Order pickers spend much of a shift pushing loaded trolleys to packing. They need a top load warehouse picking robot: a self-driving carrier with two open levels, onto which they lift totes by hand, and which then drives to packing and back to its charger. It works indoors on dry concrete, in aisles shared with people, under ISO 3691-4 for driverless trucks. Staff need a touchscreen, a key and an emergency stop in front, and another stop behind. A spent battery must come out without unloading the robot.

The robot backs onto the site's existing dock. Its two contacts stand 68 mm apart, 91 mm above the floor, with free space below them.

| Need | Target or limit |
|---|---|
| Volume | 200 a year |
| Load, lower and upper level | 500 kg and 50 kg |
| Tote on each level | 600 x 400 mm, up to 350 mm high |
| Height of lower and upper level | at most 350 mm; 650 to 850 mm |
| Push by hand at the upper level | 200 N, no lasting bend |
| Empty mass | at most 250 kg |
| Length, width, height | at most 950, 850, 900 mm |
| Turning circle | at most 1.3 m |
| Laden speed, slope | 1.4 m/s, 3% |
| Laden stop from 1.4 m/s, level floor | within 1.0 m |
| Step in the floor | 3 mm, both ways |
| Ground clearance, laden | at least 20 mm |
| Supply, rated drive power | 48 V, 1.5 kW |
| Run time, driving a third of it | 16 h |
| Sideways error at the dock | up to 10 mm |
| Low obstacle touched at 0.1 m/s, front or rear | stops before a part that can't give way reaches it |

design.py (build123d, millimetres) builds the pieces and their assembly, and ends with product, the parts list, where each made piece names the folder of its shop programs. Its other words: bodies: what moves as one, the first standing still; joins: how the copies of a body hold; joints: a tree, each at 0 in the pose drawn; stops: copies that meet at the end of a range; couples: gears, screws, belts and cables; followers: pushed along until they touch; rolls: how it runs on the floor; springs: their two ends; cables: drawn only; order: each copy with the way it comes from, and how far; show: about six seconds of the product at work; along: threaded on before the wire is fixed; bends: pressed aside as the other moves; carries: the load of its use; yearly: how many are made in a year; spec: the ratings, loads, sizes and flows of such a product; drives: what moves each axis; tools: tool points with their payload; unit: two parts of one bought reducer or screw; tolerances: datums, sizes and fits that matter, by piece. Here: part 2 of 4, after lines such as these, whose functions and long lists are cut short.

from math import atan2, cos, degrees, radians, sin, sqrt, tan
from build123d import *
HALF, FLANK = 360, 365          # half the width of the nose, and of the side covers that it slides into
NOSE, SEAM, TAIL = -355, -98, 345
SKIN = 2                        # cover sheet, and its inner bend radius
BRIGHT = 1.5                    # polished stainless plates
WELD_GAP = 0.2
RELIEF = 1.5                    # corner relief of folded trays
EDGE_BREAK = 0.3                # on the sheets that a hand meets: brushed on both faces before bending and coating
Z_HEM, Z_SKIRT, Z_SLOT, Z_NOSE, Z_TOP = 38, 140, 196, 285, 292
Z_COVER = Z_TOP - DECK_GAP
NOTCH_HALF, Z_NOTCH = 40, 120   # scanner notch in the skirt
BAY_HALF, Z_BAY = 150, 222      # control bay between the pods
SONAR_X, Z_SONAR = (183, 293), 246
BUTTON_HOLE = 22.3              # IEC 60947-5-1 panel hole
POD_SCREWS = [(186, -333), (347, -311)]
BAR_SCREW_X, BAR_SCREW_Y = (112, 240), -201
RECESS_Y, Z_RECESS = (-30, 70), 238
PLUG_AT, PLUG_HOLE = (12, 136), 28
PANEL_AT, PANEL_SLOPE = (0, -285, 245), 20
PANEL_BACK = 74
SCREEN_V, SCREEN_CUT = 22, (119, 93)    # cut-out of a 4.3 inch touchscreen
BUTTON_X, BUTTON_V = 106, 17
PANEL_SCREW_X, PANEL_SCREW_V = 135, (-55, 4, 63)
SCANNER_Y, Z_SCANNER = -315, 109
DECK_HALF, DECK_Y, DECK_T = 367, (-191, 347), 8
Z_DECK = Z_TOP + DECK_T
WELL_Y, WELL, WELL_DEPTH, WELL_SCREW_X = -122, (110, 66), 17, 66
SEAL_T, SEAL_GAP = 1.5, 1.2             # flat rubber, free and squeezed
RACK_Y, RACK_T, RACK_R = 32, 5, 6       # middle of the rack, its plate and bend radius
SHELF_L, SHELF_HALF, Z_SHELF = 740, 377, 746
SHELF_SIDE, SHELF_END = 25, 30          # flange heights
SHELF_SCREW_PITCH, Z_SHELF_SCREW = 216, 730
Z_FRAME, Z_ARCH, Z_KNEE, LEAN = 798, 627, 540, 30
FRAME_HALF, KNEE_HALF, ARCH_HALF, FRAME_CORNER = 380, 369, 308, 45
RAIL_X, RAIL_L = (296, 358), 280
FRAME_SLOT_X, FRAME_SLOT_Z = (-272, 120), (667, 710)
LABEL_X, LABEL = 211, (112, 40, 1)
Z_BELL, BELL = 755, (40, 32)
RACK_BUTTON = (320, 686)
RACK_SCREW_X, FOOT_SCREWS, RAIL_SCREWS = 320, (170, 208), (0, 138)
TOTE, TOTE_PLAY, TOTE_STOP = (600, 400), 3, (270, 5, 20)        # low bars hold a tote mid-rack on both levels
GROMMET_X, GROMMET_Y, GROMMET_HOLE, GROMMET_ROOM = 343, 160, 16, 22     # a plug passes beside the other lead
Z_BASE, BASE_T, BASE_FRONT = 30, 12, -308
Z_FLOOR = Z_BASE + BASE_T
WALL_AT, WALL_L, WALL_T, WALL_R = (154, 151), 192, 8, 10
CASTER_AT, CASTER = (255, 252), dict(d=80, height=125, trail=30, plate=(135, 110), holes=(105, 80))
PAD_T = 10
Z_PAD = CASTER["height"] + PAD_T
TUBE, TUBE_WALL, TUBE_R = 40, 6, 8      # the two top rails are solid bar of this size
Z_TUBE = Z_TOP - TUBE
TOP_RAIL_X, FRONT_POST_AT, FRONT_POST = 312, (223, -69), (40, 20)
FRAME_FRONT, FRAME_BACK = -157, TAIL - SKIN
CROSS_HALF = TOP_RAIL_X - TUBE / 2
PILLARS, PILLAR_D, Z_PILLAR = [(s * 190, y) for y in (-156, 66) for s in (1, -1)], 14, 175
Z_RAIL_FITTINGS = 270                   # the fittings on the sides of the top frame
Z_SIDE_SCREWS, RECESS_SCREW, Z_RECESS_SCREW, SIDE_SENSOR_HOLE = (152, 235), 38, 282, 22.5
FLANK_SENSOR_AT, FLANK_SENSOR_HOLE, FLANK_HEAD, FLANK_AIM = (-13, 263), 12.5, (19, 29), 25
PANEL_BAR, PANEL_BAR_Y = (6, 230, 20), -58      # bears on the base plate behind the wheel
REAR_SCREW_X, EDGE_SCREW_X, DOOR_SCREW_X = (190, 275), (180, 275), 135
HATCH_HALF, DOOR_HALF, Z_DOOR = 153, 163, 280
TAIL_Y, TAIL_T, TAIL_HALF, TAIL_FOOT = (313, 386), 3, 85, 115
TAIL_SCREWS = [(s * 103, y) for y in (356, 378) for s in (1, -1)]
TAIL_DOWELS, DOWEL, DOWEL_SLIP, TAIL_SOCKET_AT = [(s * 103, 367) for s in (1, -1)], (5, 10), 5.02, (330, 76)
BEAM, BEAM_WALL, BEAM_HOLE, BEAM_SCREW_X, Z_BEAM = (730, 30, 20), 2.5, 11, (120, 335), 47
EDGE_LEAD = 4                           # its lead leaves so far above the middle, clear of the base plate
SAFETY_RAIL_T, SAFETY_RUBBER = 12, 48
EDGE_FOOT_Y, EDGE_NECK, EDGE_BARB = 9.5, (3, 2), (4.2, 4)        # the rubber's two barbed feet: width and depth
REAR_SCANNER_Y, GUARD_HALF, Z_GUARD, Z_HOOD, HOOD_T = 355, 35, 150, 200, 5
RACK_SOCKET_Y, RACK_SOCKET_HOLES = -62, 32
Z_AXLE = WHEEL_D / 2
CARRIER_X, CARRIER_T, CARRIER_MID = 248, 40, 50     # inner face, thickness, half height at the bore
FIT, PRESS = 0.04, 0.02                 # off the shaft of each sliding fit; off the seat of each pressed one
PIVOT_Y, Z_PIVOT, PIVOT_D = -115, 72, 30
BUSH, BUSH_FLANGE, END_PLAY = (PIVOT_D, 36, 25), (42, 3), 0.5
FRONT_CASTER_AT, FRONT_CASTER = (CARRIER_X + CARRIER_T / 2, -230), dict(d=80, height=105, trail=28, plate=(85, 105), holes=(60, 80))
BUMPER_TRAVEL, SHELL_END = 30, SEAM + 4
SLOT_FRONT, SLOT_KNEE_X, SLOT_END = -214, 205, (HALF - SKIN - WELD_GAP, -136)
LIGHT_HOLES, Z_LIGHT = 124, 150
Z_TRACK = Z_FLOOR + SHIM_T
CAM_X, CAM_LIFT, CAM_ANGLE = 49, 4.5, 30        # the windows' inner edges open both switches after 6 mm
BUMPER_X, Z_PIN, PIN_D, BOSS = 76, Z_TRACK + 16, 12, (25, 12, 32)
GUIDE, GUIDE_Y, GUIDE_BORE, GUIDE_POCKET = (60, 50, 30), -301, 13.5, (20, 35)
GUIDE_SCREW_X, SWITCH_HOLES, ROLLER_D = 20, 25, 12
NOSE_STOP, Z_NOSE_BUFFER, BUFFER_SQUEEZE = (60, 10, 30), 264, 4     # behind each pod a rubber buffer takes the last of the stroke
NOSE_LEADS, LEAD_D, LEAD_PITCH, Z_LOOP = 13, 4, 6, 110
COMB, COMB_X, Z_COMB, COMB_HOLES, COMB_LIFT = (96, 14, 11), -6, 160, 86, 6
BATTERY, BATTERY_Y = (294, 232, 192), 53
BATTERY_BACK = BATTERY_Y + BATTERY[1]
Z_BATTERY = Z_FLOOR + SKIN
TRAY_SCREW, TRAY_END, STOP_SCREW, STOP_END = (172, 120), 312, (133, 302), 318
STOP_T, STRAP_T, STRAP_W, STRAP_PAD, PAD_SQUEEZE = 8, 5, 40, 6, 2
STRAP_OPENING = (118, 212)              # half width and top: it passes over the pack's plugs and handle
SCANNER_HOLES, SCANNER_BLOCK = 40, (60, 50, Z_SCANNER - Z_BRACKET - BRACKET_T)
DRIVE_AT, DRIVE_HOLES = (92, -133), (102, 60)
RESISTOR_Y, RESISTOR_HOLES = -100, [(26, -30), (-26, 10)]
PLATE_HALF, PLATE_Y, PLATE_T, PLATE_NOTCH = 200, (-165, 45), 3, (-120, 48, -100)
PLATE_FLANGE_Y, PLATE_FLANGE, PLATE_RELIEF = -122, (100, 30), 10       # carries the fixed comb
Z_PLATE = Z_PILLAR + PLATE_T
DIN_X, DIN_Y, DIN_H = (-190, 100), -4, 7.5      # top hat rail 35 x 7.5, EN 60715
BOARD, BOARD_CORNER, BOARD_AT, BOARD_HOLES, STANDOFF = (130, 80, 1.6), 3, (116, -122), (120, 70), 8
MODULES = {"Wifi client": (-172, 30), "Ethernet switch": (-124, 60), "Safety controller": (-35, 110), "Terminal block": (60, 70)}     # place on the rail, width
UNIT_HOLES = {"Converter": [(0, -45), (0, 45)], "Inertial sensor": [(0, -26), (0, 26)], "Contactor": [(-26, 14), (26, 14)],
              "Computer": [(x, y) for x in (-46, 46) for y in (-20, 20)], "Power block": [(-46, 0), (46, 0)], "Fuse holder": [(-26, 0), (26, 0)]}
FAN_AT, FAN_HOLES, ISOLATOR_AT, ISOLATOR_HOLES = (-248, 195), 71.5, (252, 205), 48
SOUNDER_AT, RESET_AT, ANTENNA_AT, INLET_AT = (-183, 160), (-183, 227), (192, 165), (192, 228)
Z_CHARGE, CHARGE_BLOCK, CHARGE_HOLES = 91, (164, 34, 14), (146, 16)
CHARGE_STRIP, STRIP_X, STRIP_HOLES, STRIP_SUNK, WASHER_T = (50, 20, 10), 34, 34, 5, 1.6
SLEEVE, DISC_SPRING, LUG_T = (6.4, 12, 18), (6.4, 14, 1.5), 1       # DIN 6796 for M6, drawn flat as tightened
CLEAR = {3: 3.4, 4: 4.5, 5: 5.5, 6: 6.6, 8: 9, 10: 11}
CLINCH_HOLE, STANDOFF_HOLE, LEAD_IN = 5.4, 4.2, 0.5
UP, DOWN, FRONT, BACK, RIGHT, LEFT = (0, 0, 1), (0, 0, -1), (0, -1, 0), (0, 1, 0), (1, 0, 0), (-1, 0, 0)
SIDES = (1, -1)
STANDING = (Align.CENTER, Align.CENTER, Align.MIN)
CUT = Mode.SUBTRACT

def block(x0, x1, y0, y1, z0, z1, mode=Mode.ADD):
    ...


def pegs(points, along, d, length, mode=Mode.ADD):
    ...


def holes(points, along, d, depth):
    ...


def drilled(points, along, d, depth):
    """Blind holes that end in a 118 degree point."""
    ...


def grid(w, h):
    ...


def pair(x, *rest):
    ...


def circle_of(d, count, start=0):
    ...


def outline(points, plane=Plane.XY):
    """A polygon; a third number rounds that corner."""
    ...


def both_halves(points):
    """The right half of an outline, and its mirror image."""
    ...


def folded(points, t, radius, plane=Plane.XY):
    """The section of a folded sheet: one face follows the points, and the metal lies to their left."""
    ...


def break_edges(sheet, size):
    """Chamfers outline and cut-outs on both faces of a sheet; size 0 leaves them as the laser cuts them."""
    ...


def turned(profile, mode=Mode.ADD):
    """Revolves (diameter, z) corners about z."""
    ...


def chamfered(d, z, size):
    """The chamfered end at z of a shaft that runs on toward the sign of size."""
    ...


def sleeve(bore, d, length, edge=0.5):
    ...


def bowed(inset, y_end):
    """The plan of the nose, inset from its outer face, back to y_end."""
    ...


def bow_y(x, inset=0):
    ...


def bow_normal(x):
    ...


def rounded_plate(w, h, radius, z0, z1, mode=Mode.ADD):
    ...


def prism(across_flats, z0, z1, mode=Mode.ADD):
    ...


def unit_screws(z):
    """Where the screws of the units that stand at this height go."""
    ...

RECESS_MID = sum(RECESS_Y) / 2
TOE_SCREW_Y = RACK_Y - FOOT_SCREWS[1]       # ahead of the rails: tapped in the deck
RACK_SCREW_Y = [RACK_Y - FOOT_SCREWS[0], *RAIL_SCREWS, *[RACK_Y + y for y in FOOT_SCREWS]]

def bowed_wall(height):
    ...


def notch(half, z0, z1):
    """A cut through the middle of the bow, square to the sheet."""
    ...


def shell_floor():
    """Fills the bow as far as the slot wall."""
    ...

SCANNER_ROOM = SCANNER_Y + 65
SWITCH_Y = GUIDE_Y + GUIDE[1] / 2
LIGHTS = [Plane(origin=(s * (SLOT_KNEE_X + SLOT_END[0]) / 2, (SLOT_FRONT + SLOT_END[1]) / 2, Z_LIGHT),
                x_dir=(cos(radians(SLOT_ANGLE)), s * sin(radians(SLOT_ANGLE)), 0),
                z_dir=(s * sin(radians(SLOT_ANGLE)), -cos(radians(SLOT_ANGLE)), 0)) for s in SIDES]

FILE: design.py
SONARS = [Plane(origin=(s * x, bow_y(x), Z_SONAR), z_dir=bow_normal(s * x)) for s in SIDES for x in SONAR_X]
PANEL = Location(PANEL_AT, (PANEL_SLOPE, 0, 0))


Z_SLOT_WALL = Z_SKIRT - SKIN


def make_slot_wall(edge=EDGE_BREAK):
    right = [(SLOT_KNEE_X, SLOT_FRONT), SLOT_END, (SLOT_END[0], SHELL_END)]
    with BuildPart() as wall:
        extrude(folded([(-x, y) for x, y in reversed(right)] + right, SKIN, SKIN), Z_SLOT + SKIN - Z_SLOT_WALL, dir=UP)
        for light in LIGHTS:
            middle = light.origin - Vector(0, 0, Z_SLOT_WALL)
            holes([middle + light.x_dir * (s * LIGHT_HOLES / 2) for s in SIDES], -light.z_dir, CLINCH_HOLE, SKIN)
            holes([middle], -light.z_dir, 10, SKIN)
        break_edges(wall, edge)
    return wall.part


def make_nose_wall(edge=EDGE_BREAK):
    with BuildPart() as wall:
        bowed_wall(Z_NOSE - Z_SLOT)
        notch(BAY_HALF, Z_BAY - Z_SLOT, Z_TOP)
        for sonar in SONARS:
            holes([sonar.origin + sonar.z_dir - Vector(0, 0, Z_SLOT)], -sonar.z_dir, BUTTON_HOLE, 2 * SKIN)
        break_edges(wall, edge)
    return wall.part


def make_nose_floor(edge=EDGE_BREAK):      # the scanner goes in through its window
    with BuildPart() as floor:
        shell_floor()
        extrude(outline(both_halves([(NOTCH_HALF, NOSE + 8, 4), (NOTCH_HALF, SCANNER_ROOM, 6)])), SKIN, dir=UP, mode=CUT)
        break_edges(floor, edge)
    return floor.part


BAY_WINDOW, Z_BAY_WINDOW = (270, 50), 232       # cable way


def make_bay_wall(edge=EDGE_BREAK):
    z0, front = Z_SLOT + SKIN, bow_y(BAY_HALF + SKIN, SKIN + WELD_GAP)
    with BuildPart() as bay:
        extrude(folded([(-BAY_HALF, front), (-BAY_HALF, SLOT_FRONT), (BAY_HALF, SLOT_FRONT), (BAY_HALF, front)], SKIN, SKIN), Z_NOSE - z0, dir=UP)
        with BuildSketch(Plane.XZ.offset(-SLOT_FRONT - SKIN)):
            with Locations((0, Z_BAY_WINDOW - z0)):
                SlotOverall(*BAY_WINDOW)
        extrude(amount=SKIN, mode=CUT)
        break_edges(bay, edge)
    return bay.part


def make_edge_trim():
    with BuildPart() as trim:
        for z0, z1, more in ((-1.2, 0, 3), (0, SKIN, 0), (SKIN, SKIN + 1.2, 3)):
            with BuildSketch(Plane.XY.offset(z0)):
                SlotOverall(BAY_WINDOW[0] + more, BAY_WINDOW[1] + more)
                SlotOverall(BAY_WINDOW[0] - 3, BAY_WINDOW[1] - 3, mode=CUT)
            extrude(amount=z1 - z0)
    return trim.part


RIM_T, RIM_W = 5, 24


def make_pod_rim():
    with BuildPart() as rim:
        extrude(bowed(SKIN + WELD_GAP, bow_y(HALF) + RIM_W + 4), RIM_T, dir=UP)
        extrude(bowed(SKIN + RIM_W, SEAM), RIM_T, dir=UP, mode=CUT)
        split(bisect_by=Plane.YZ.offset(BAY_HALF + SKIN + WELD_GAP), keep=Keep.TOP)
        holes(POD_SCREWS, UP, 4, RIM_T)
    return rim.part


def make_panel_ledge():
    with BuildPart() as ledge:
        block(PANEL_SCREW_X - BAY_HALF, 9, PANEL_SCREW_V[0] - 8, PANEL_SCREW_V[2] + 8, 0, RIM_T)
        holes([(0, v) for v in PANEL_SCREW_V], UP, 4, RIM_T)
    return ledge.part


TOP_PLATE_END, BAR_SCREWS = DECK_Y[0] - 1, [p for x in BAR_SCREW_X for p in pair(x, BAR_SCREW_Y)]
TOP_PLATE_SCREWS = [p for screw in POD_SCREWS for p in pair(*screw)] + BAR_SCREWS


def make_nose_bar():            # ties the sides of the nose to the bay
    with BuildPart() as bar:
        block(SKIN - HALF, HALF - SKIN, SLOT_FRONT + SKIN, TOP_PLATE_END - 1, 0, RIM_T)
        holes(BAR_SCREWS, UP, 4, RIM_T)
    return bar.part


def make_nose_stop():           # under the nose bar, against the side of the nose
    with BuildPart() as stop:
        Box(*NOSE_STOP, align=(Align.CENTER, Align.MAX, Align.MAX))
    return stop.part


def make_lead_comb():
    w, h, t = COMB
    with BuildPart() as comb:
        rounded_plate(w, h, 2, 0, t)
        with BuildSketch(Plane.XZ), Locations((0, COMB_LIFT)), GridLocations(LEAD_PITCH, 0, NOSE_LEADS, 1):
            Circle(LEAD_D / 2)
            Rectangle(LEAD_D - 1, t, align=(Align.CENTER, Align.MIN))       # each lead snaps in
        extrude(amount=h / 2, both=True, mode=CUT)
        holes(pair(COMB_HOLES / 2, 0), UP, CLEAR[4], t)
    return comb.part


def make_top_plate(edge=EDGE_BREAK):      # it passes under the deck when the bumper gives
    with BuildPart() as plate:
        extrude(bowed(0, TOP_PLATE_END), BRIGHT, dir=UP)
        extrude(outline(both_halves([(BAY_HALF, NOSE - 5), (BAY_HALF, SLOT_FRONT, SKIN)])), BRIGHT, dir=UP, mode=CUT)
        holes(TOP_PLATE_SCREWS, UP, CLEAR[4], BRIGHT)
        break_edges(plate, edge)
    return plate.part


def make_control_plate(edge=EDGE_BREAK):
    half = BAY_HALF - 0.5
    front = [(bow_y(x, SKIN + 0.5) - PANEL_AT[1]) / cos(radians(PANEL_SLOPE)) for x in (0, half)]
    with BuildPart() as plate:
        with BuildSketch() as plan:
            with BuildLine():
                ThreePointArc((-half, front[1]), (0, front[0]), (half, front[1]))
                FilletPolyline((half, front[1]), (half, PANEL_BACK), (-half, PANEL_BACK), (-half, front[1]), radius=4)
            make_face()
            with Locations((0, SCREEN_V)):
                RectangleRounded(*SCREEN_CUT, 1, mode=CUT)
        extrude(amount=-BRIGHT)
        holes(pair(BUTTON_X, BUTTON_V), DOWN, BUTTON_HOLE, BRIGHT)
        holes([p for v in PANEL_SCREW_V for p in pair(PANEL_SCREW_X, v)], DOWN, CLEAR[4], BRIGHT)
        break_edges(plate, edge)
    return plate.part


# ================================================================ side and rear covers
def make_side_panel_right(edge=EDGE_BREAK):
    with BuildPart() as panel:
        extrude(folded([(FLANK, SEAM), (FLANK, TAIL), (CROSS_HALF + 4, TAIL)], SKIN, SKIN), Z_COVER - Z_HEM, dir=UP)
        block(FLANK - SKIN, FLANK, *RECESS_Y, Z_RECESS - Z_HEM, Z_TOP, CUT)
        holes([(FLANK, PLUG_AT[0], PLUG_AT[1] - Z_HEM)], LEFT, PLUG_HOLE, SKIN)
        holes([(TOP_RAIL_X, FRAME_BACK, z - Z_HEM) for z in Z_SIDE_SCREWS], BACK, CLEAR[6], SKIN)
        break_edges(panel, edge)
    return panel.part


def make_side_panel_left(edge=EDGE_BREAK):
    return mirror(make_side_panel_right(edge), Plane.YZ)


RECESS_X, RECESS_HALF = TOP_RAIL_X + TUBE / 2, (RECESS_Y[1] - RECESS_Y[0]) / 2


def make_side_pocket():
    deep, half, h = FLANK - SKIN - RECESS_X, RECESS_HALF + SKIN, Z_COVER - Z_RECESS
    gap = SKIN + RELIEF
    with BuildPart() as pocket:
        extrude(folded([(deep, half), (0, half), (0, -half), (deep, -half)], SKIN, SKIN, Plane.XY.offset(gap)), h - gap, dir=UP)
        extrude(folded([(0, h), (0, -SKIN), (deep, -SKIN)], SKIN, SKIN, Plane.XZ), RECESS_HALF - gap, both=True)
        holes([(0, s * RECESS_SCREW, Z_RECESS_SCREW - Z_RECESS) for s in SIDES], RIGHT, CLEAR[6], SKIN)
        holes([(0, 0, Z_RAIL_FITTINGS - Z_RECESS)], RIGHT, 33, SKIN)        # passes over the side sensor
        holes([(0, s * (RECESS_MID - FLANK_SENSOR_AT[0]), FLANK_SENSOR_AT[1] - Z_RECESS) for s in SIDES], RIGHT, FLANK_HEAD[0] + 3, SKIN)     # for the flank sensor of either hand
    return pocket.part


def make_pocket_sill():
    with BuildPart() as sill:
        block(2 * SKIN, FLANK - RECESS_X, 0.5 - RECESS_HALF, RECESS_HALF - 0.5, 0, BRIGHT)
    return sill.part


def make_panel_bar():
    with BuildPart() as bar:
        Box(*PANEL_BAR, align=(Align.CENTER, Align.MIN, Align.MIN))
    return bar.part


def make_blanking_plug():
    with BuildPart() as plug:
        neck = PLUG_HOLE - 0.1
        turned([(0, 0), (neck - 1.6, 0), (neck - 1.6, -4.5), (neck - 0.6, -4.5), (PLUG_HOLE + 0.6, -SKIN - 0.1), (neck, -SKIN - 0.1), (neck, 0),
                (36, 0), (36, 1.5), (32, 3), (24, 3), (22, 1.5), (0, 1.5)])
        with Locations((0, 0, -4)), PolarLocations(0, 4):
            Box(PLUG_HOLE + 2, 3, 8, mode=CUT)
    return plug.part


REAR_HALF, VENT, VENT_PITCH = CROSS_HALF + 2.5, 5, 9
REAR_SCREWS = [p for x in REAR_SCREW_X for p in pair(x, Z_RAIL_FITTINGS)] + [p for x in EDGE_SCREW_X for p in pair(x, Z_PAD - PAD_T / 2)]
DOOR_SCREWS = pair(DOOR_SCREW_X, Z_RAIL_FITTINGS) + pair(DOOR_SCREW_X, Z_BASE + BASE_T / 2)
TAIL_ROOM = TAIL_FOOT + 3


def around(at, points):
    return [(at[0] + x, at[1] + z) for x, z in points]


# Rear panel, battery door and tail plate are drawn as seen from the front.
def make_rear_panel(edge=EDGE_BREAK):      # stays on with its leads, round the battery's hatch
    right = [(REAR_HALF, Z_COVER, 4), (REAR_HALF, Z_BASE, 4), (TAIL_ROOM, Z_BASE), (TAIL_ROOM, Z_FLOOR), (HATCH_HALF, Z_FLOOR), (HATCH_HALF, Z_TUBE, 4)]
    with BuildPart() as panel:
        extrude(outline(both_halves(right)), SKIN, dir=UP)
        with BuildSketch():
            for row in range(-3, 4):
                with Locations((FAN_AT[0], FAN_AT[1] + row * VENT_PITCH)):
                    SlotOverall(72 - 2 * row ** 2, VENT)
        extrude(amount=SKIN, mode=CUT)
        holes(REAR_SCREWS + DOOR_SCREWS, UP, CLEAR[5], SKIN)
        holes(around(FAN_AT, grid(FAN_HOLES, FAN_HOLES)) + around(ISOLATOR_AT, grid(ISOLATOR_HOLES, ISOLATOR_HOLES)), UP, CLEAR[4], SKIN)
        holes([ISOLATOR_AT, ANTENNA_AT, INLET_AT, SOUNDER_AT, RESET_AT], UP, BUTTON_HOLE, SKIN)
        break_edges(panel, edge)
    return panel.part


def make_battery_door(edge=EDGE_BREAK):      # carries no lead, and passes over the tail
    right = [(DOOR_HALF, Z_DOOR, 6), (DOOR_HALF, Z_BASE, 4), (TAIL_ROOM, Z_BASE), (TAIL_ROOM, Z_FLOOR + 10, 3), (TAIL_HALF + 2, Z_FLOOR + 10, 3),
             (TAIL_HALF + 2, Z_SCANNER + 2, 3), (GUARD_HALF + 2, Z_SCANNER + 2, 3), (GUARD_HALF + 2, Z_HOOD - 2, 3)]
    with BuildPart() as door:
        extrude(outline(both_halves(right)), SKIN, dir=UP)
        with BuildSketch():
            with Locations(*pair(100, 222)), GridLocations(0, VENT_PITCH, 1, 5):
                SlotOverall(80, VENT)
        extrude(amount=SKIN, mode=CUT)
        holes(DOOR_SCREWS, UP, CLEAR[5], SKIN)
        break_edges(door, edge)
    return door.part


def make_scanner_hood():
    with BuildPart() as hood:
        extrude(folded([(0, 45), (0, 0), (TAIL_Y[1] + 6 - TAIL - SKIN, 0)], HOOD_T, HOOD_T, Plane.YZ), GUARD_HALF + 12, both=True)
    return hood.part


def make_tail_bracket():        # carries the rear scanner and the charge strips on the base plate
    x, h = TAIL_HALF - TAIL_T, Z_SCANNER - TAIL_T - Z_FLOOR
    with BuildPart() as hat:
        extrude(folded([(-TAIL_FOOT, 0), (-x, 0), (-x, h), (x, h), (x, 0), (TAIL_FOOT, 0)], TAIL_T, TAIL_T, Plane.XZ.offset(-TAIL_Y[0])), TAIL_Y[1] - TAIL_Y[0], dir=BACK)
        holes(TAIL_SCREWS, UP, CLEAR[6], TAIL_T)
        holes(TAIL_DOWELS, UP, DOWEL[0] - PRESS, TAIL_T)
        holes([(TAIL_HALF, TAIL_SOCKET_AT[0], TAIL_SOCKET_AT[1] - Z_FLOOR)], LEFT, BUTTON_HOLE, TAIL_T)
        holes(pair(SCANNER_HOLES / 2, REAR_SCANNER_Y, h), UP, CLEAR[4], TAIL_T)
    return hat.part


def make_tail_plate():          # rises to guard the scanner below its window
    with BuildPart() as plate:
        extrude(outline(both_halves([(TAIL_HALF, Z_FLOOR), (TAIL_HALF, Z_SCANNER, 6), (GUARD_HALF, Z_SCANNER, 6), (GUARD_HALF, Z_GUARD, 6)])), TAIL_T, dir=UP)
        with BuildSketch():
            with Locations((0, Z_CHARGE)):
                RectangleRounded(2 * STRIP_X + STRIP_HOLES + 22, 24, 4)
        extrude(amount=TAIL_T, mode=CUT)
        holes([(0, Z_BEAM + EDGE_LEAD)], UP, BEAM_HOLE, TAIL_T)
        holes(around((0, Z_CHARGE), grid(*CHARGE_HOLES)), UP, CLEAR[4], TAIL_T)
    return plate.part


BEAM_SCREWS = [p for x in BEAM_SCREW_X for p in pair(x, 0)]


def make_edge_beam():           # z = 0 is welded to the tail plate; the screws go in through that wall
    length, h, deep = BEAM
    with BuildPart() as beam:
        with BuildSketch(Plane.YZ), Locations((0, deep / 2)):
            RectangleRounded(h, deep, 2 * BEAM_WALL)
            RectangleRounded(h - 2 * BEAM_WALL, deep - 2 * BEAM_WALL, BEAM_WALL, mode=CUT)
        extrude(amount=length / 2, both=True)
        chamfer(beam.faces().filter_by(Axis.X).edges(), EDGE_BREAK)
        holes(BEAM_SCREWS, UP, CLEAR[5], deep)
        holes(BEAM_SCREWS, UP, BEAM_HOLE, deep / 2)
        holes([(0, EDGE_LEAD)], UP, BEAM_HOLE, deep)
    return beam.part


def edge_foot(y, z, play=0):
    """The section of one of the rubber's feet, or of its groove; z is the face of the rail."""
    (neck, a), (barb, b) = EDGE_NECK, EDGE_BARB
    half = [(neck / 2 + play, 0), (neck / 2 + play, -a), (barb / 2 + play, -a), (barb / 2 + play if play else neck / 4, -a - b - play)]
    return outline([(y + u, z + v) for u, v in both_halves(half)], Plane.YZ)


def make_edge_rail():
    length, h, _ = BEAM
    with BuildPart() as rail:
        Box(length, h, SAFETY_RAIL_T, align=STANDING)
        for s in SIDES:
            extrude(edge_foot(s * EDGE_FOOT_Y, SAFETY_RAIL_T, 0.1), length / 2, both=True, mode=CUT)
        holes(BEAM_SCREWS, UP, 5, SAFETY_RAIL_T - 1)
        plugs("Edge rail")
    return rail.part


def make_edge_rubber():         # hollow, with its contact strip and end caps
    length, h, _ = BEAM
    with BuildPart() as rubber:
        for wall, mode in ((0, Mode.ADD), (2.5, CUT)):
            half = [(h / 2 - wall, wall), (h / 2 - wall, SAFETY_RUBBER - wall, h / 2 - wall - 2)]
            extrude(outline(both_halves(half), Plane.YZ), length / 2 - wall, both=True, mode=mode)
        for s in SIDES:
            extrude(edge_foot(s * EDGE_FOOT_Y, 0), length / 2, both=True)
    return rubber.part


STRIPS = pair(STRIP_X, 0)
STRIP_SCREWS, SLEEVE_HOLE = [(x + s * STRIP_HOLES / 2, 0) for x, _ in STRIPS for s in SIDES], SLEEVE[1] + 0.5


def make_charge_block():
    w, h, t = CHARGE_BLOCK
    with BuildPart() as pad:
        rounded_plate(w, h, 6, 0, t)
        with BuildSketch(Plane.XY.offset(t)), Locations(*STRIPS):
            RectangleRounded(CHARGE_STRIP[0] + 13, CHARGE_STRIP[1] + 0.6, 6.5)
        extrude(amount=-STRIP_SUNK, mode=CUT)
        holes(STRIP_SCREWS, UP, CLEAR[6], t)
        holes(STRIPS, UP, SLEEVE_HOLE, t)
        holes(grid(*CHARGE_HOLES), UP, CLEAR[4], t)
    return pad.part


STRIP_THREADS = [(0, 0), *pair(STRIP_HOLES / 2, 0)]


def make_charge_strip():
    with BuildPart() as strip:
        Box(*CHARGE_STRIP, align=STANDING)
        holes(STRIP_THREADS, UP, 6, CHARGE_STRIP[2])
    return strip.part


# ================================================================ deck and rack
RACK_SCREWS, TOE_SCREWS = [p for y in RACK_SCREW_Y for p in pair(RACK_SCREW_X, y)], pair(RACK_SCREW_X, TOE_SCREW_Y)
GROMMETS = [(GROMMET_X, RACK_Y + s * GROMMET_Y) for s in (-1, 1)]
WELL_THREADS, WELL_TAP, WELL_DRILL = pair(WELL_SCREW_X, WELL_Y), 5.1, 6.2


def make_deck(edge=EDGE_BREAK):
    with BuildPart() as deck:
        with BuildSketch():
            with Locations((0, sum(DECK_Y) / 2)):
                RectangleRounded(2 * DECK_HALF, DECK_Y[1] - DECK_Y[0], 4)
            with Locations((0, WELL_Y)):
                SlotOverall(*WELL, mode=CUT)
        extrude(amount=DECK_T)
        holes(RACK_SCREWS, UP, CLEAR[6], DECK_T)
        holes(TOE_SCREWS, UP, 6, DECK_T)
        holes(GROMMETS, UP, GROMMET_ROOM, DECK_T)
        drilled(WELL_THREADS, UP, 3.3, WELL_DRILL)
        holes(WELL_THREADS, UP, 4, WELL_TAP)
        break_edges(deck, edge)
    return deck.part


WELL_BLOCK, WELL_SOCKET_X = (146, 76, WELL_DEPTH + 3), -20


def make_deck_well():
    w, h, t = WELL_BLOCK
    with BuildPart() as well:
        rounded_plate(w, h, 6, -t, 0)
        with BuildSketch():
            SlotOverall(*WELL)
        extrude(amount=-WELL_DEPTH, mode=CUT)
        holes([(WELL_SOCKET_X, 0)], DOWN, BUTTON_HOLE, t)
        holes(pair(WELL_SCREW_X, 0), DOWN, CLEAR[4], t)
    return well.part


def make_well_gasket():
    with BuildPart() as gasket:
        with BuildSketch():
            RectangleRounded(*WELL_BLOCK[:2], 6)
            SlotOverall(*WELL, mode=CUT)
        extrude(amount=SEAL_T)
        holes(pair(WELL_SCREW_X, 0), UP, CLEAR[4], SEAL_T)
    return gasket.part


FRAME_Y = SHELF_L / 2 + RACK_T                              # outer face, from the middle of the rack
HEEL_Y = FRAME_Y - (Z_KNEE - Z_DECK) * tan(radians(LEAN))


def make_front_frame(edge=EDGE_BREAK):
    """Its origin lies on the deck, in the middle of the rack."""
    top, arch, knee, ankle = Z_FRAME - Z_DECK, Z_ARCH - Z_DECK, Z_KNEE - Z_DECK, 16
    face = both_halves([(ARCH_HALF, arch, FRAME_CORNER), (ARCH_HALF, knee - 8), (RAIL_X[0], ankle), (RAIL_X[0], 0),
                        (RAIL_X[1], 0), (RAIL_X[1], ankle), (KNEE_HALF, knee + 8), (FRAME_HALF, top, FRAME_CORNER)])
    bell, (bell_w, bell_h) = Z_BELL - Z_DECK, BELL
    with BuildPart() as frame:
        extrude(folded([(-FRAME_Y, top), (-FRAME_Y, knee), (-HEEL_Y, 0), (-RAIL_L / 2, 0)], RACK_T, RACK_R, Plane.YZ), FRAME_HALF, both=True)
        extrude(outline(face, Plane.XZ), FRAME_Y, dir=FRONT, mode=Mode.INTERSECT)
        front = Plane.XZ.offset(FRAME_Y)
        extrude(outline([(FRAME_SLOT_X[i], FRAME_SLOT_Z[j] - Z_DECK, 6) for i, j in ((0, 0), (1, 0), (1, 1), (0, 1))], front), RACK_T, dir=BACK, mode=CUT)
        extrude(outline(both_halves([(bell_w / 2, bell), (bell_w / 2, bell + 4), (10, bell + 6, 6), (5, bell + bell_h, 5)]), front), RACK_T, dir=BACK, mode=CUT)
        holes([((k - 1.5) * SHELF_SCREW_PITCH, -FRAME_Y, Z_SHELF_SCREW - Z_DECK) for k in range(4)], BACK, CLEAR[6], RACK_T)
        holes([(RACK_BUTTON[0], -FRAME_Y, RACK_BUTTON[1] - Z_DECK)], BACK, BUTTON_HOLE, RACK_T)
        holes([p for y in FOOT_SCREWS for p in pair(RACK_SCREW_X, -y)], UP, CLEAR[6], RACK_T)
        holes([(GROMMET_X, -GROMMET_Y)], UP, GROMMET_HOLE, RACK_T)
        break_edges(frame, edge)
    return frame.part


def make_rear_frame(edge=EDGE_BREAK):
    return mirror(make_front_frame(edge), Plane.XZ)


def make_side_rail(edge=EDGE_BREAK):
    with BuildPart() as rail:
        block(RAIL_X[0] - RACK_SCREW_X, RAIL_X[1] - RACK_SCREW_X, 0.3 - RAIL_L / 2, RAIL_L / 2 - 0.3, 0, RACK_T)
        holes([(0, y - RACK_Y) for y in RAIL_SCREWS], UP, CLEAR[6], RACK_T)
        break_edges(rail, edge)
    return rail.part


def make_tote_stop():           # its face at y = 0 looks toward the tote
    with BuildPart() as bar:
        Box(*TOTE_STOP, align=(Align.CENTER, Align.MIN, Align.MIN))
        chamfer(bar.edges(), 1)
    return bar.part


def make_deck_stop():           # the same bar, coated with the deck
    return make_tote_stop()


def make_shelf(edge=EDGE_BREAK):
    x, y, gap = SHELF_HALF, SHELF_L / 2, 2 * SKIN + RELIEF
    with BuildPart() as shelf:
        extrude(folded([(x, -SHELF_SIDE), (x, 0), (-x, 0), (-x, -SHELF_SIDE)], SKIN, SKIN, Plane.XZ), y - gap, both=True)
        extrude(folded([(y, -SHELF_END), (y, 0), (-y, 0), (-y, -SHELF_END)], SKIN, SKIN, Plane.YZ), x - gap, both=True)
        for s in SIDES:
            holes([((k - 1.5) * SHELF_SCREW_PITCH, s * y, Z_SHELF_SCREW - Z_SHELF) for k in range(4)], (0, -s, 0), CLEAR[6], SKIN)
        break_edges(shelf, edge)
    return shelf.part


def make_shelf_stiffener(edge=EDGE_BREAK):
    with BuildPart() as hat:
        extrude(folded([(45, 0), (22, 0), (22, -18), (-22, -18), (-22, 0), (-45, 0)], SKIN, SKIN, Plane.XZ), SHELF_L / 2 - 8, both=True)
        break_edges(hat, edge)
    return hat.part


def make_label_holder():
    with BuildPart() as label:
        rounded_plate(*LABEL[:2], 4, 0, LABEL[2])
    return label.part

# ================================================================ battery fixing and plates
def make_battery_tray():
    x, front = BATTERY[0] / 2 + 2 + SKIN, BATTERY_Y - SKIN
    flat, ear, walls = x - 2 * SKIN - 3, TRAY_SCREW[0] + 14, (WALL_AT[1] + 10, BATTERY_BACK - 6)
    with BuildPart() as tray:
        extrude(folded([(front, 40), (front, 0), (TRAY_END, 0)], SKIN, SKIN, Plane.YZ), flat, both=True)
        extrude(folded([(-x, 60), (-x, 0), (x, 0), (x, 60)], SKIN, SKIN, Plane.XZ.offset(-walls[0])), walls[1] - walls[0], dir=BACK)
        block(-ear, ear, TRAY_SCREW[1] - 16, TRAY_SCREW[1] + 16, 0, SKIN)
        holes(pair(*TRAY_SCREW) + pair(*STOP_SCREW), UP, CLEAR[6], SKIN)
    return tray.part


def make_battery_stop():
    outer, ear, bar = STOP_SCREW[0] + 12, STOP_END - BATTERY_BACK, TRAY_END - BATTERY_BACK
    with BuildPart() as stop:
        extrude(outline(both_halves([(outer, 0, 4), (outer, ear, 4), (STRAP_OPENING[0], ear, 2), (STRAP_OPENING[0], bar, 2)])), STOP_T, dir=UP)
        with BuildSketch(), Locations(*pair(STOP_SCREW[0], STOP_SCREW[1] - BATTERY_BACK)):      # it is pushed up to the battery
            SlotCenterToCenter(3, CLEAR[6], 90)
        extrude(amount=STOP_T, mode=CUT)
    return stop.part


Z_STRAP, STRAP_PAD_W = Z_BATTERY + STOP_T, STRAP_W / 2


def make_battery_strap():
    """Its origin lies on the stop, at the back of the pack."""
    h, (half, top) = Z_BATTERY + BATTERY[2] + STRAP_PAD - PAD_SQUEEZE - Z_STRAP, STRAP_OPENING
    with BuildPart() as strap:
        extrude(folded([(-STRAP_W, h), (1, h), (1, 0), (STOP_END - BATTERY_BACK, 0)], STRAP_T, STRAP_T, Plane.YZ), BATTERY[0] / 2, both=True)
        extrude(outline(both_halves([(half, 0), (half, top - Z_STRAP, 8)]), Plane.XZ), STRAP_W, dir=BACK, mode=CUT)
        holes(pair(STOP_SCREW[0], STOP_SCREW[1] - BATTERY_BACK), UP, CLEAR[6], STRAP_T)
    return strap.part


def make_strap_pad():
    with BuildPart() as pad:
        rounded_plate(BATTERY[0] - 20, STRAP_PAD_W, 3, 0, STRAP_PAD)
    return pad.part


def make_scanner_bracket():
    with BuildPart() as riser:
        Box(*SCANNER_BLOCK, align=STANDING)
        holes(pair(SCANNER_HOLES / 2, 0), UP, CLEAR[4], SCANNER_BLOCK[2])
    return riser.part


DIN_SCREWS = [(DIN_X[0] + 20, DIN_Y), (DIN_X[1] - 20, DIN_Y)]
PLATE_NUTS = unit_screws(Z_PLATE) + DIN_SCREWS
PLATE_COMB_NUTS = [(COMB_X + s * COMB_HOLES / 2, PLATE_FLANGE_Y + PLATE_T, Z_COMB - Z_PILLAR) for s in SIDES]
BOARD_POSTS = around(BOARD_AT, grid(*BOARD_HOLES))


def make_electrical_plate():    # slides in from the front; the leads from below rise through its notch
    (left, right, back), (front, rear) = PLATE_NOTCH, PLATE_Y
    ear_x, ear_y = PILLARS[2][0] - 14, PILLARS[2][1] + 12
    edge = both_halves([(PLATE_HALF, front, 6), (PLATE_HALF, ear_y, 6), (ear_x, ear_y, 6), (ear_x, rear, 6)])
    (w, h), root = PLATE_FLANGE, PLATE_FLANGE_Y + PLATE_RELIEF
    notch = [(left, front, 6), (left, back, 12), (COMB_X - w / 2, back, 6), (COMB_X - w / 2, root), (right, root), (right, front, 2)]
    with BuildPart() as plate:
        extrude(outline(edge + notch), PLATE_T, dir=UP)
        extrude(folded([(root, PLATE_T), (PLATE_FLANGE_Y, PLATE_T), (PLATE_FLANGE_Y, PLATE_T - h)], PLATE_T, PLATE_T, Plane.YZ.offset(COMB_X)), w / 2, both=True)
        holes(PLATE_COMB_NUTS, FRONT, CLINCH_HOLE, PLATE_T)
        holes(PILLARS, UP, CLEAR[6], PLATE_T)
        holes(PLATE_NUTS, UP, CLINCH_HOLE, PLATE_T)
        holes(BOARD_POSTS, UP, STANDOFF_HOLE, PLATE_T)
    return plate.part


def make_interface_board():
    with BuildPart() as board:
        rounded_plate(*BOARD[:2], BOARD_CORNER, 0, BOARD[2])
        holes(grid(*BOARD_HOLES), UP, 3.2, BOARD[2])
    return board.part


# ================================================================ bought electrics
# Sockets of each unit, in its own coordinates: place, way out, plug. Plugs stand mated, with their diameter and whole length.
WIRE, M8, RJ45, POWER = (8, 15), (10, 25), (13, 35), (14, 25)       # terminal plug, round sensor plug, booted RJ45 or USB, power plug
MODULE, LUG_BARREL, LUG_WAY = (88, 50), (11, 0, 3.6), (cos(radians(30)), 0, sin(radians(30)))
MODULE_FRONT, MODULE_TOP = -MODULE[0] / 2, MODULE[1]


def row(names, points, way, plug):
    return {name: (point, way, plug) for name, point in zip(names.split(), points)}


SOCKETS = {
    "Battery": {**row("plus minus charge", [(90, BATTERY[1] + 13, z) for z in (154, 136, 118)], RIGHT, POWER), "can": ((90, BATTERY[1] + 13, 102), RIGHT, M8)},
    "Servo drive": {**row("plus minus", [(30, -30, 33), (0, -30, 33)], UP, POWER), "motor": ((30, 0, 33), UP, (16, 30)), "encoder": ((-30, 0, 33), UP, M8),
                    **row("resistor brake can sto speed", [(x, y, 33) for x, y in ((-30, -30), (0, 0), (30, 30), (0, 30), (-30, 30))], UP, WIRE)},
    "Braking resistor": {"lead": ((0, 0, 20), UP, WIRE)},
    "Computer": {"power": ((-30, -64, 20), FRONT, WIRE), **row("lan can imu screen", [(x, -64, z) for x, z in ((-10, 40), (10, 16), (30, 40), (30, 16))], FRONT, RJ45)},
    "Converter": row("in out remote", [(20, 18, 32), (-20, 18, 32), (0, -6, 32)], UP, WIRE),
    "Inertial sensor": {"usb": ((0, 0, 22), UP, M8)},
    "Contactor": {**row("in out1 out2", [(0, 18, 56), (10, -18, 56), (-10, -18, 56)], UP, POWER), "coil": ((0, 0, 56), UP, WIRE)},
    "Fuse holder": row("in out", [(0, 28, 34), (0, -28, 34)], UP, POWER),
    "Power block": {**row("plus minus strip", [(0, 18, 44), (-27, 18, 44), (-27, -18, 44)], UP, POWER),
                    **row("main minus1 minus2 converter charge", [(x, -30, z) for x, z in ((-18, 12), (28, 12), (28, 33), (5, 33), (-28, 33))], FRONT, POWER)},
    "Ethernet switch": {**row("computer rear safety wifi front", [(x, MODULE_FRONT, z) for z in (38, 14) for x in (-19, 0, 19)], FRONT, RJ45), "power": ((0, 10, MODULE_TOP), UP, WIRE)},
    "Wifi client": {"lan": ((0, MODULE_FRONT, 14), FRONT, RJ45), **row("antenna power", [(0, y, MODULE_TOP) for y in (28, 0)], UP, WIRE)},
    "Safety controller": {"lan": ((-45, MODULE_FRONT, 38), FRONT, RJ45), **row("stop1 front key rack", [(x, MODULE_FRONT, 38) for x in (-18, 3, 24, 45)], FRONT, WIRE),
                          **row("sto2 speed2 bumper2 bumper1 speed1 sto1", [(x, MODULE_FRONT, 14) for x in range(-45, 46, 18)], FRONT, WIRE),
                          **row("reset edge rear charger coil side2 flank2 power flank1 side1", [(x, y, MODULE_TOP) for y in (30, 0) for x in range(-36, 37, 18)], UP, WIRE)},
    "Terminal block": row("computer wifi switch in safety module screen board", [(x, y, MODULE_TOP) for y in (24, -6) for x in (-27, -9, 9, 27)], UP, WIRE),
    "Rack socket": {**row("rear front", [(-22.5, y, 11) for y in (7, -7)], LEFT, M8), "lead": ((0, -15, 11), FRONT, WIRE)},
    "Isolator": {**row("in out", [(-12, 22, -46), (12, 22, -46)], DOWN, POWER), **row("aux1 aux2", [(-24, y, -46) for y in (4, -8)], DOWN, (6, 8))},
    "Fan": {"lead": ((-40, 0, -18), LEFT, (5, 15))},
    "Scanner": {"lead": ((-4, 39, 12), LEFT, (13, 32)), "lan": ((4, 39, 12), RIGHT, (13, 32))},     # elbow plugs
    "Touchscreen": {"power": ((30, 0, -19), BACK, WIRE), "data": ((-30, -4, -19), BACK, RJ45)},
    "Stop contacts": {"lead": ((0, 20, -33), BACK, WIRE)},
    "Key contacts": row("lead remote", pair(-7, 20, -33), BACK, WIRE),
    **dict.fromkeys(("Sounder base", "Reset contacts"), {"lead": ((0, 0, -44), DOWN, WIRE)}),
    "Limit switch": {"lead": ((0, 12, 16), UP, WIRE)},
    "Light bar": {"lead": ((0, 0, 0), DOWN, WIRE)},
    "Sonar": {"lead": ((0, 0, -45), DOWN, M8)},
    **dict.fromkeys(("Side sensor", "Flank sensor"), {"lead": ((0, 0, -50), DOWN, M8)}),
    "Antenna": {"lead": ((0, 0, -12), DOWN, WIRE)},
    "Module socket": {"lead": ((0, 0, -14), DOWN, (12, 15))},
    "Charge socket": {"lead": ((3.5, 0, -14), DOWN, (12, 15)), "pilot": ((-7, 0, -14), DOWN, (6, 15))},
    "Tail socket": {**row("strip1 edge strip2", [(x, y, -14) for x, y in circle_of(13, 3, 60)], DOWN, (7, 10)),
                    **row("safety plus minus", [(12, 0, z) for z in (10, 19, 28)], RIGHT, (8, 10))},
    "Edge rail": {"lead": ((0, EDGE_LEAD, 0), DOWN, M8)},
    "Cable lug": {"barrel": (LUG_BARREL, LUG_WAY, (8, 8))},
}
BOARD_SOCKETS = {
    **{name: ((k - 3.5) * 13.5, -33) for k, name in enumerate("light2 sonar4 sonar3 drive2 drive1 sonar1 sonar2 light1".split())},
    **{name: ((k - 2.5) * 18, 33) for k, name in enumerate("fan computer battery sounder coil power".split())}}
SOCKETS["Interface board"] = {name: ((x, y, BOARD[2]), UP, (0, 2)) for name, (x, y) in BOARD_SOCKETS.items()}


def plugs(unit):
    for point, way, plug in SOCKETS[unit].values():
        pegs([point], way, *plug)


def make_battery():
    w, length, h = BATTERY
    with BuildPart() as pack:
        block(-w / 2, w / 2, 0, length, 0, h)
        fillet(pack.edges(), 4)
        block(50, 90, length, length + 26, 92, 164)
        for x in (-96, 24):     # handle
            block(x, x + 10, length, length + 36, 112, 128)
        pegs([(-96, length + 30, 120)], RIGHT, 12, 130)
        plugs("Battery")
    return pack.part


def make_servo_drive():
    with BuildPart() as drive:
        rounded_plate(112, 150, 3, 0, 4)
        rounded_plate(92, 150, 3, 4, 33)
        holes(grid(*DRIVE_HOLES), UP, CLEAR[4], 4)
        plugs("Servo drive")
    return drive.part


def flanged(unit, flange, body, height, points):
    rounded_plate(*flange, 3, 0, SKIN)
    rounded_plate(*body, 3, SKIN, height)
    holes(points, UP, CLEAR[4], SKIN)
    plugs(unit)


def make_braking_resistor():
    with BuildPart() as resistor:
        flanged("Braking resistor", (62, 88), (42, 88), 20, RESISTOR_HOLES)
    return resistor.part


def make_computer():
    with BuildPart() as computer:
        flanged("Computer", (102, 56), (80, 128), 60, UNIT_HOLES["Computer"])
        with Locations((0, 0, 60)), GridLocations(8, 0, 9, 1):
            Box(5, 128, 20, mode=CUT)
    return computer.part


def make_converter():
    with BuildPart() as converter:
        flanged("Converter", (30, 102), (74, 74), 32, UNIT_HOLES["Converter"])
    return converter.part


def make_inertial_sensor():
    with BuildPart() as sensor:
        flanged("Inertial sensor", (38, 62), (38, 40), 22, UNIT_HOLES["Inertial sensor"])
    return sensor.part


def make_contactor():
    with BuildPart() as contactor:
        extrude(outline(both_halves([(21, -21, 3), (21, 7, 2), (32, 7, 4), (32, 21, 4)])), SKIN, dir=UP)        # its ears lie behind the rocker's tail
        pegs([(0, 0, SKIN)], UP, 40, 34)
        rounded_plate(40, 56, 3, 36, 56)
        holes(UNIT_HOLES["Contactor"], UP, CLEAR[4], SKIN)
        plugs("Contactor")
    return contactor.part


def make_fuse_holder():
    with BuildPart() as holder:
        flanged("Fuse holder", (64, 24), (30, 80), 34, UNIT_HOLES["Fuse holder"])
    return holder.part


def make_power_block():
    with BuildPart() as distributor:
        flanged("Power block", (102, 18), (80, 60), 44, UNIT_HOLES["Power block"])
    return distributor.part


def make_rack_socket():         # both leads of the rack unplug here, behind the right cover
    with BuildPart() as box:
        rounded_plate(45, 30, 2, 0, 20)
        holes(pair(RACK_SOCKET_HOLES / 2, 0), UP, CLEAR[4], 20)
        plugs("Rack socket")
    return box.part


def make_din_rail():
    with BuildPart() as rail:
        section = folded([(-17.5, DIN_H - 1), (-13.5, DIN_H - 1), (-13.5, 0), (13.5, 0), (13.5, DIN_H - 1), (17.5, DIN_H - 1)], 1, 0.8, Plane.YZ.offset(DIN_X[0]))
        extrude(section, DIN_X[1] - DIN_X[0], dir=RIGHT)
        holes([(x, 0) for x, _ in DIN_SCREWS], UP, CLEAR[4], 1)
    return rail.part


def din_module(name):
    half = MODULES[name][1] / 2
    with BuildPart() as module:
        block(-half, half, -MODULE[0] / 2, MODULE[0] / 2, 0, MODULE_TOP)
        chamfer(module.edges().filter_by(Axis.X).group_by(Axis.Z)[-1], 3)
        for s in SIDES:         # the catches that snap over the rail
            extrude(outline([(s * y, z) for y, z in ((17.55, 0), (17.55, -1.05), (16.95, -1.05), (17.9, -5), (18.8, -5), (18.8, 0))], Plane.YZ), half - 2, both=True)
        plugs(name)
    return module.part


SCANNER_THREAD = 11


def make_scanner():
    with BuildPart() as scanner:
        rounded_plate(60, 60, 6, 0, 42)
        turned([(0, 42), (58, 42), (58, 48), (50, 50), (58, 80), (58, 84), (54, 86), (0, 86)])
        block(-20, 20, -30, -29, 16, 38, CUT)       # status panel
        pegs([(0, -29, 25)], FRONT, 9, 1)
        holes(pair(SCANNER_HOLES / 2, 0, 0), UP, 4, SCANNER_THREAD)
        pegs(pair(12, 30, 12), BACK, 12, 9)
        plugs("Scanner")
    return scanner.part


CLAMP_X, CLAMP_TONGUE, Z_CLAMP, CLAMP_PLAY = 64, (4.5, 16, 5), -10, 0.5      # each clamp bears on the back of its slot


def make_touchscreen():
    reach, w, t = CLAMP_TONGUE
    with BuildPart() as screen:
        rounded_plate(137, 103, 4, 0, 12)
        chamfer(screen.edges().group_by(Axis.Z)[-1], 2)
        block(-50, 50, -24, 36, 10, 12, CUT)
        rounded_plate(SCREEN_CUT[0] - 1, SCREEN_CUT[1] - 1, 2, -12, 0)
        block(-55, 55, -38, 0, -26, -12)
        for s in SIDES:         # slots for the clamps
            with Locations((s * SCREEN_CUT[0] / 2, 0, Z_CLAMP)):
                Box(2 * reach, w + CLAMP_PLAY, t + CLAMP_PLAY, align=STANDING, mode=CUT)
        plugs("Touchscreen")
    return screen.part


def make_screen_glass():
    with BuildPart() as glass:
        block(-50, 50, -24, 36, 10, 11)
    return glass.part


def make_screen_clamp():
    reach, w, t = CLAMP_TONGUE
    with BuildPart() as clamp:
        block(SCREEN_CUT[0] / 2 - reach - CLAMP_X, 5, -w / 2, w / 2, Z_CLAMP, Z_CLAMP + t)
        holes([(0, 0, Z_CLAMP)], UP, 4, t)
    return clamp.part


def operator(profile, length=20):
    """A 22 mm panel fitting: its front, and the threaded barrel behind the panel's face."""
    turned([(0, -length), (22, -length), (22, 0), *profile])


def make_stop_body():
    with BuildPart() as body:
        operator([(30, 0), (30, 8), (26, 10), (0, 10)])
    return body.part


def make_stop_mushroom():
    with BuildPart() as head:
        revolve(outline([(0, 10), (11, 10), (11, 18), (20, 20), (20, 31, 5), (0, 33)], Plane.XZ), Axis.Z)
    return head.part


def make_key_switch():
    with BuildPart() as switch:
        operator([(29, 0), (29, 7), (24, 11), (0, 11)])
        extrude(outline([(-11, 11), (11, 11), (9, 26, 4), (-9, 26, 4)], Plane.YZ), 3, both=True)
    return switch.part


def make_sounder():
    with BuildPart() as sounder:
        operator([(30, 0), (30, 10), (26, 13), (0, 13)])
        holes([(x, y, 13) for x, y in circle_of(14, 6)], DOWN, 3, 2)
    return sounder.part


def make_reset_button():
    with BuildPart() as button:
        operator([(30, 0), (30, 9), (24, 11), (23, 10), (0, 10)])
    return button.part


def contact_block(unit):
    with BuildPart() as contacts:
        rounded_plate(30, 40, 3, -44, -16)
        holes([(0, 0, -16)], DOWN, 22, 4)
        plugs(unit)
    return contacts.part


def ultrasonic(unit, length):
    with BuildPart() as sonar:
        operator([(30, 0), (30, 3), (27, 6), (20, 6), (19, 5), (0, 5)], length)
        plugs(unit)
    return sonar.part


def make_flank_sensor():        # its head is set to look along +x, turned a little outward
    (d, h), aim = FLANK_HEAD, Vector(cos(radians(FLANK_AIM)), 0, sin(radians(FLANK_AIM)))
    with BuildPart() as sensor:
        turned([(0, -50), (12, -50), (12, 0), (d, 0), *chamfered(d, h, -1)[::-1], (0, h)])
        holes([(6, 0, 21)], aim, 2 * d, d)
        holes([(6, 0, 21)], -aim, 11, 0.5)
        plugs("Flank sensor")
    return sensor.part


def make_antenna():             # its radome stands outside the rear panel, which is its ground plane; barrel and plug lie inside
    with BuildPart() as antenna:
        operator([(46, 0), (46, 10), (36, 16), (0, 16)], 12)
        plugs("Antenna")
    return antenna.part


def capped_socket(unit):
    with BuildPart() as socket:
        operator([(34, 0), (34, 4), (30, 4), (30, 21), (27, 23), (0, 23)], 14)
        plugs(unit)
    return socket.part


def make_tail_socket():         # with the elbow plug of the chassis's leads
    with BuildPart() as socket:
        operator([(26, 0), (26, 3), (22, 3), (22, 5), (0, 5)], 14)
        block(-12, 12, -12, 12, 5, 33)
        plugs("Tail socket")
    return socket.part


def make_socket_seal():
    with BuildPart() as seal:
        Cylinder(16, SEAL_T, align=STANDING)
        Hole(11)
    return seal.part


def make_ring_nut():
    with BuildPart() as nut:
        prism(26, 0, 5)
        Hole(11)
    return nut.part


def make_light_bar():
    with BuildPart() as bar:
        rounded_plate(LIGHT_HOLES + 14, 14, 3, 0, 3)
        rounded_plate(LIGHT_HOLES - 14, 14, 3, 3, 10)
        holes(pair(LIGHT_HOLES / 2, 0), UP, CLEAR[4], 3)
        plugs("Light bar")
    return bar.part


def make_limit_switch():        # its origin lies between its screws
    with BuildPart() as switch:
        block(-20, 20, -24, 21, 0, 16)
        pegs([(0, -24, 8)], FRONT, 14, 5)
        holes([(0, -29, 8)], BACK, 8.1, 20)
        holes(pair(SWITCH_HOLES / 2, 0), UP, CLEAR[4], 16)
        plugs("Limit switch")
    return switch.part


def make_switch_plunger():      # its roller lies on the bracket's edge
    roller = CAM_X + ROLLER_D / 2 - BUMPER_X - GUIDE_SCREW_X
    with BuildPart() as plunger:
        pegs([(0, roller, 8)], BACK, 8, 26)
        pegs([(0, roller, 5)], UP, ROLLER_D, 6)
    return plunger.part


def make_fan():
    with BuildPart() as fan:
        rounded_plate(80, 80, 4, -25, 0)
        holes([(0, 0, 0)], DOWN, 74, 25)
        pegs([(0, 0, -2)], DOWN, 32, 23)
        with Locations((0, 0, -13)), PolarLocations(25, 7):
            Box(22, 18, 1.2, rotation=(40, 0, 0))
        with Locations((0, 0, -24)), PolarLocations(26, 4, 45):
            Box(26, 4, 2)
        holes(grid(FAN_HOLES, FAN_HOLES), DOWN, CLEAR[4], 25)
        plugs("Fan")
    return fan.part


GUARD_WIRE = 1.6


def make_fan_guard():
    with BuildPart() as guard:
        with BuildSketch():
            for r in range(38, 9, -7):
                Circle(r)
                Circle(r - GUARD_WIRE, mode=CUT)
            for turn in (45, -45):
                Rectangle(FAN_HOLES * sqrt(2), GUARD_WIRE, turn)
            with GridLocations(FAN_HOLES, FAN_HOLES, 2, 2):
                Circle(4.2)
                Circle(CLEAR[4] / 2, mode=CUT)
        extrude(amount=GUARD_WIRE)
    return guard.part


def make_isolator():
    with BuildPart() as isolator:
        rounded_plate(62, 62, 6, -46, 0)
        pegs([(0, 0, 0)], UP, 20, 6)
        block(-4, 4, -4, 4, 6, 18)
        holes(grid(ISOLATOR_HOLES, ISOLATOR_HOLES), DOWN, 4, 12)
        plugs("Isolator")
    return isolator.part


def make_isolator_knob():
    with BuildPart() as knob:
        pegs([(0, 0, 6)], UP, 44, 6)
        rounded_plate(12, 50, 4, 12, 26)
        block(PRESS - 4, 4 - PRESS, PRESS - 4, 4 - PRESS, 6, 19, CUT)
    return knob.part


def make_cable_lug():
    with BuildPart() as lug:
        Cylinder(6, LUG_T, align=STANDING)
        block(0, 14, -4, 4, 0, LUG_T)
        plugs("Cable lug")
        holes([(0, 0)], UP, 6.4, LUG_T)
    return lug.part


CLIP_H = 6


def make_cable_mount():
    with BuildPart() as mount:
        rounded_plate(16, 16, 2, 0, 2)
        pegs([(0, -3, CLIP_H)], BACK, 11, 6)
        holes([(0, -3, CLIP_H)], BACK, 7, 6)
        block(-1.2, 1.2, -3, 3, CLIP_H, 2 * CLIP_H, CUT)        # the lead snaps in from above
    return mount.part


def make_grommet():
    with BuildPart() as grommet:
        turned([(9, -RACK_T - 2), (GROMMET_HOLE, -RACK_T - 2), (GROMMET_HOLE + 2, -RACK_T), (GROMMET_HOLE, -RACK_T), (GROMMET_HOLE, 0),
                (GROMMET_HOLE + 5, 0), (GROMMET_HOLE + 3, 2.5), (9, 2.5)])
        block(0, GROMMET_HOLE, -0.2, 0.2, -RACK_T - 2, 2.5, CUT)        # slit, so that it goes round plugged leads
    return grommet.part


# ================================================================ standard fasteners
HEADS = {"ISO4762": {4: (7, 4, 3), 6: (10, 6, 5), 8: (13, 8, 6), 10: (16, 10, 8)},     # diameter, height, key
         "ISO7380": {3: (5.7, 1.65, 2), 4: (7.6, 2.2, 2.5), 5: (9.5, 2.75, 3), 6: (10.5, 3.3, 4), 8: (14, 4.4, 5)}}
NUTS = {"ISO10511 M4": (4, 7, 5), "ISO7040 M6": (6, 10, 7), "ISO4035 M12x1": (12, 18, 6)}
HEXAGONS = {10: (16, 6.4)}      # ISO 4017: across flats, height


def fastener(name):
    standard, size = name.split()
    with BuildPart() as piece:
        if name in NUTS:
            d, flats, h = NUTS[name]
            prism(flats, 0, h)
            Hole(d / 2)
        elif standard == "ISO7089":
            turned([(6.4, 0), (12, 0), (12, WASHER_T), (6.4, WASHER_T)])
        elif standard == "ISO2338":
            turned(sleeve(0, *DOWEL))
        elif standard == "CLINCH":
            turned([(4, -0.9), (CLINCH_HOLE, -0.9), (CLINCH_HOLE, 0), (7.9, 0), (7.9, 2), (4, 2)])
        elif standard == "STANDOFF":
            turned([(3, 0), (STANDOFF_HOLE, 0), (STANDOFF_HOLE, STANDOFF), (3, STANDOFF)])
        else:
            d, length = (int(v) for v in size[1:].split("x"))
            pegs([(0, 0, 0)], DOWN, d, length)
            if standard == "ISO4026":
                prism(d / 2, -d / 2, 0, CUT)
            elif standard == "ISO4017":
                prism(HEXAGONS[d][0], 0, HEXAGONS[d][1])
            elif standard == "ISO10642":
                turned([(0, 0), (2.24 * d, 0), (d, -0.62 * d), (0, -0.62 * d)])
                prism(d - 2, -0.4 * d, 0, CUT)
            else:
                head, h, key = HEADS[standard][d]
                crown = [(head, 0.9 * h), (head - 0.2 * h, h)] if standard == "ISO4762" else [(head, 0.15 * h), (0.85 * head, 0.6 * h), (1.3 * key, h)]
                turned([(0, 0), (head, 0), *crown, (0, h)])
                prism(key, 0.4 * h, h, CUT)
    return piece.part


# ================================================================ where each copy stands
def facing(points, way, x_dir=None):
    return [Plane(origin=p, z_dir=way, x_dir=x_dir).location for p in points]


def level(points, z, way=UP):
    return facing([(x, y, z) for x, y in points], way, RIGHT)


def on(places, points, z=0, flip=False):
    return [place * Location((x, y, z), (180 * flip, 0, 0)) for place in places for x, y in points]


def both_hands(z, t):
    """A flat piece on the right, and turned over on the left."""
    return [Location((0, 0, z)), Location((0, 0, z + t), (0, 180, 0))]


def axles(z):
    """Both drive units, z outward from the carrier's inner face: right, then left."""
    return [Plane(origin=(s * (CARRIER_X + z), 0, Z_AXLE), z_dir=(s, 0, 0), x_dir=UP).location for s in SIDES]


def pivots(z, way=1):
    """The same for the rockers' pivots; way -1 faces inward."""
    return [Plane(origin=(s * (CARRIER_X + z), PIVOT_Y, Z_PIVOT), z_dir=(s * way, 0, 0), x_dir=UP).location for s in SIDES]


def flanks(x, points):
    """(y, z) points on both sides, facing outward: right, then left."""
    return [Plane(origin=(s * x, y, z), z_dir=(s, 0, 0), x_dir=BACK).location for s in SIDES for y, z in points]


def rear(points, y=TAIL - SKIN):
    """On the rear panel, facing back."""
    return facing([(x, y, z) for x, z in points], BACK, LEFT)


ORIGIN = [(0, 0)]
BLOCK_FACE = -END_PLAY / 2 - BUSH_FLANGE[1]
CASTERS, FRONT_CASTERS = pair(*CASTER_AT), pair(*FRONT_CASTER_AT)
GUIDES = [Location((s * BUMPER_X, GUIDE_Y, Z_TRACK)) for s in SIDES]
SWITCHES = [Location((s * (BUMPER_X + GUIDE_SCREW_X), SWITCH_Y, Z_TRACK + GUIDE[2]), (0, 0, -90 * s)) for s in SIDES]
POCKETS = [Location((s * RECESS_X, RECESS_MID, Z_RECESS), (0, 0, 90 - 90 * s)) for s in SIDES]
SIDE_SENSORS, RACK_SOCKET = flanks(RECESS_X, [(RECESS_MID, Z_RAIL_FITTINGS)]), flanks(RECESS_X, [(RACK_SOCKET_Y, Z_RAIL_FITTINGS)])[:1]
SCREEN = PANEL * Location((0, SCREEN_V, 0))
RACK_STOPS = [p for s in (-1, 1) for p in facing([(RACK_BUTTON[0], RACK_Y + s * FRAME_Y, RACK_BUTTON[1])], (0, s, 0), (s, 0, 0))]
STOPS, KEY_SWITCH = on([PANEL], [(-BUTTON_X, BUTTON_V)]) + RACK_STOPS, on([PANEL], [(BUTTON_X, BUTTON_V)])
SOUNDER, RESET = rear([SOUNDER_AT], TAIL), rear([RESET_AT], TAIL)
Z_WELL = Z_TOP - SEAL_GAP
SEALS = level([(WELL_SOCKET_X, WELL_Y)], Z_WELL - WELL_DEPTH) + rear([INLET_AT], TAIL)
CHARGE, SCANNER = rear([(0, Z_CHARGE)], TAIL_Y[1] + TAIL_T), [Location((0, SCANNER_Y, Z_SCANNER)), Location((0, REAR_SCANNER_Y, Z_SCANNER), (0, 0, 180))]
EDGE, TERMINALS = rear([(0, Z_BEAM)], TAIL_Y[1] + TAIL_T), on(CHARGE, STRIPS, CHARGE_BLOCK[2] - STRIP_SUNK, True)
TAIL_SOCKET = facing([(TAIL_HALF, *TAIL_SOCKET_AT)], RIGHT, UP)
LEG_X, MOUNT_Z, RAIL_CLIP = 330, (495, 335), (335, 47)
CLIPS = (-228, -210, -192, -174, 162, 180, 198)      # under the middle cross member


def on_shelf_ends(y, way=1):
    """The shelf's screw places, y from the middle of the rack: front, then rear."""
    return [p for s in (-1, 1) for p in facing([((k - 1.5) * SHELF_SCREW_PITCH, RACK_Y + s * y, Z_SHELF_SCREW) for k in range(4)], (0, s * way, 0))]


def beside_tote(z):
    """The four stops round a tote at this height: right, left, rear, front."""
    x, y = [side / 2 + TOTE_PLAY for side in TOTE]
    return [Location((s * x, RACK_Y, z), (0, 0, -90 * s)) for s in SIDES] + [Location((0, RACK_Y + s * y, z), (0, 0, 90 - 90 * s)) for s in SIDES]
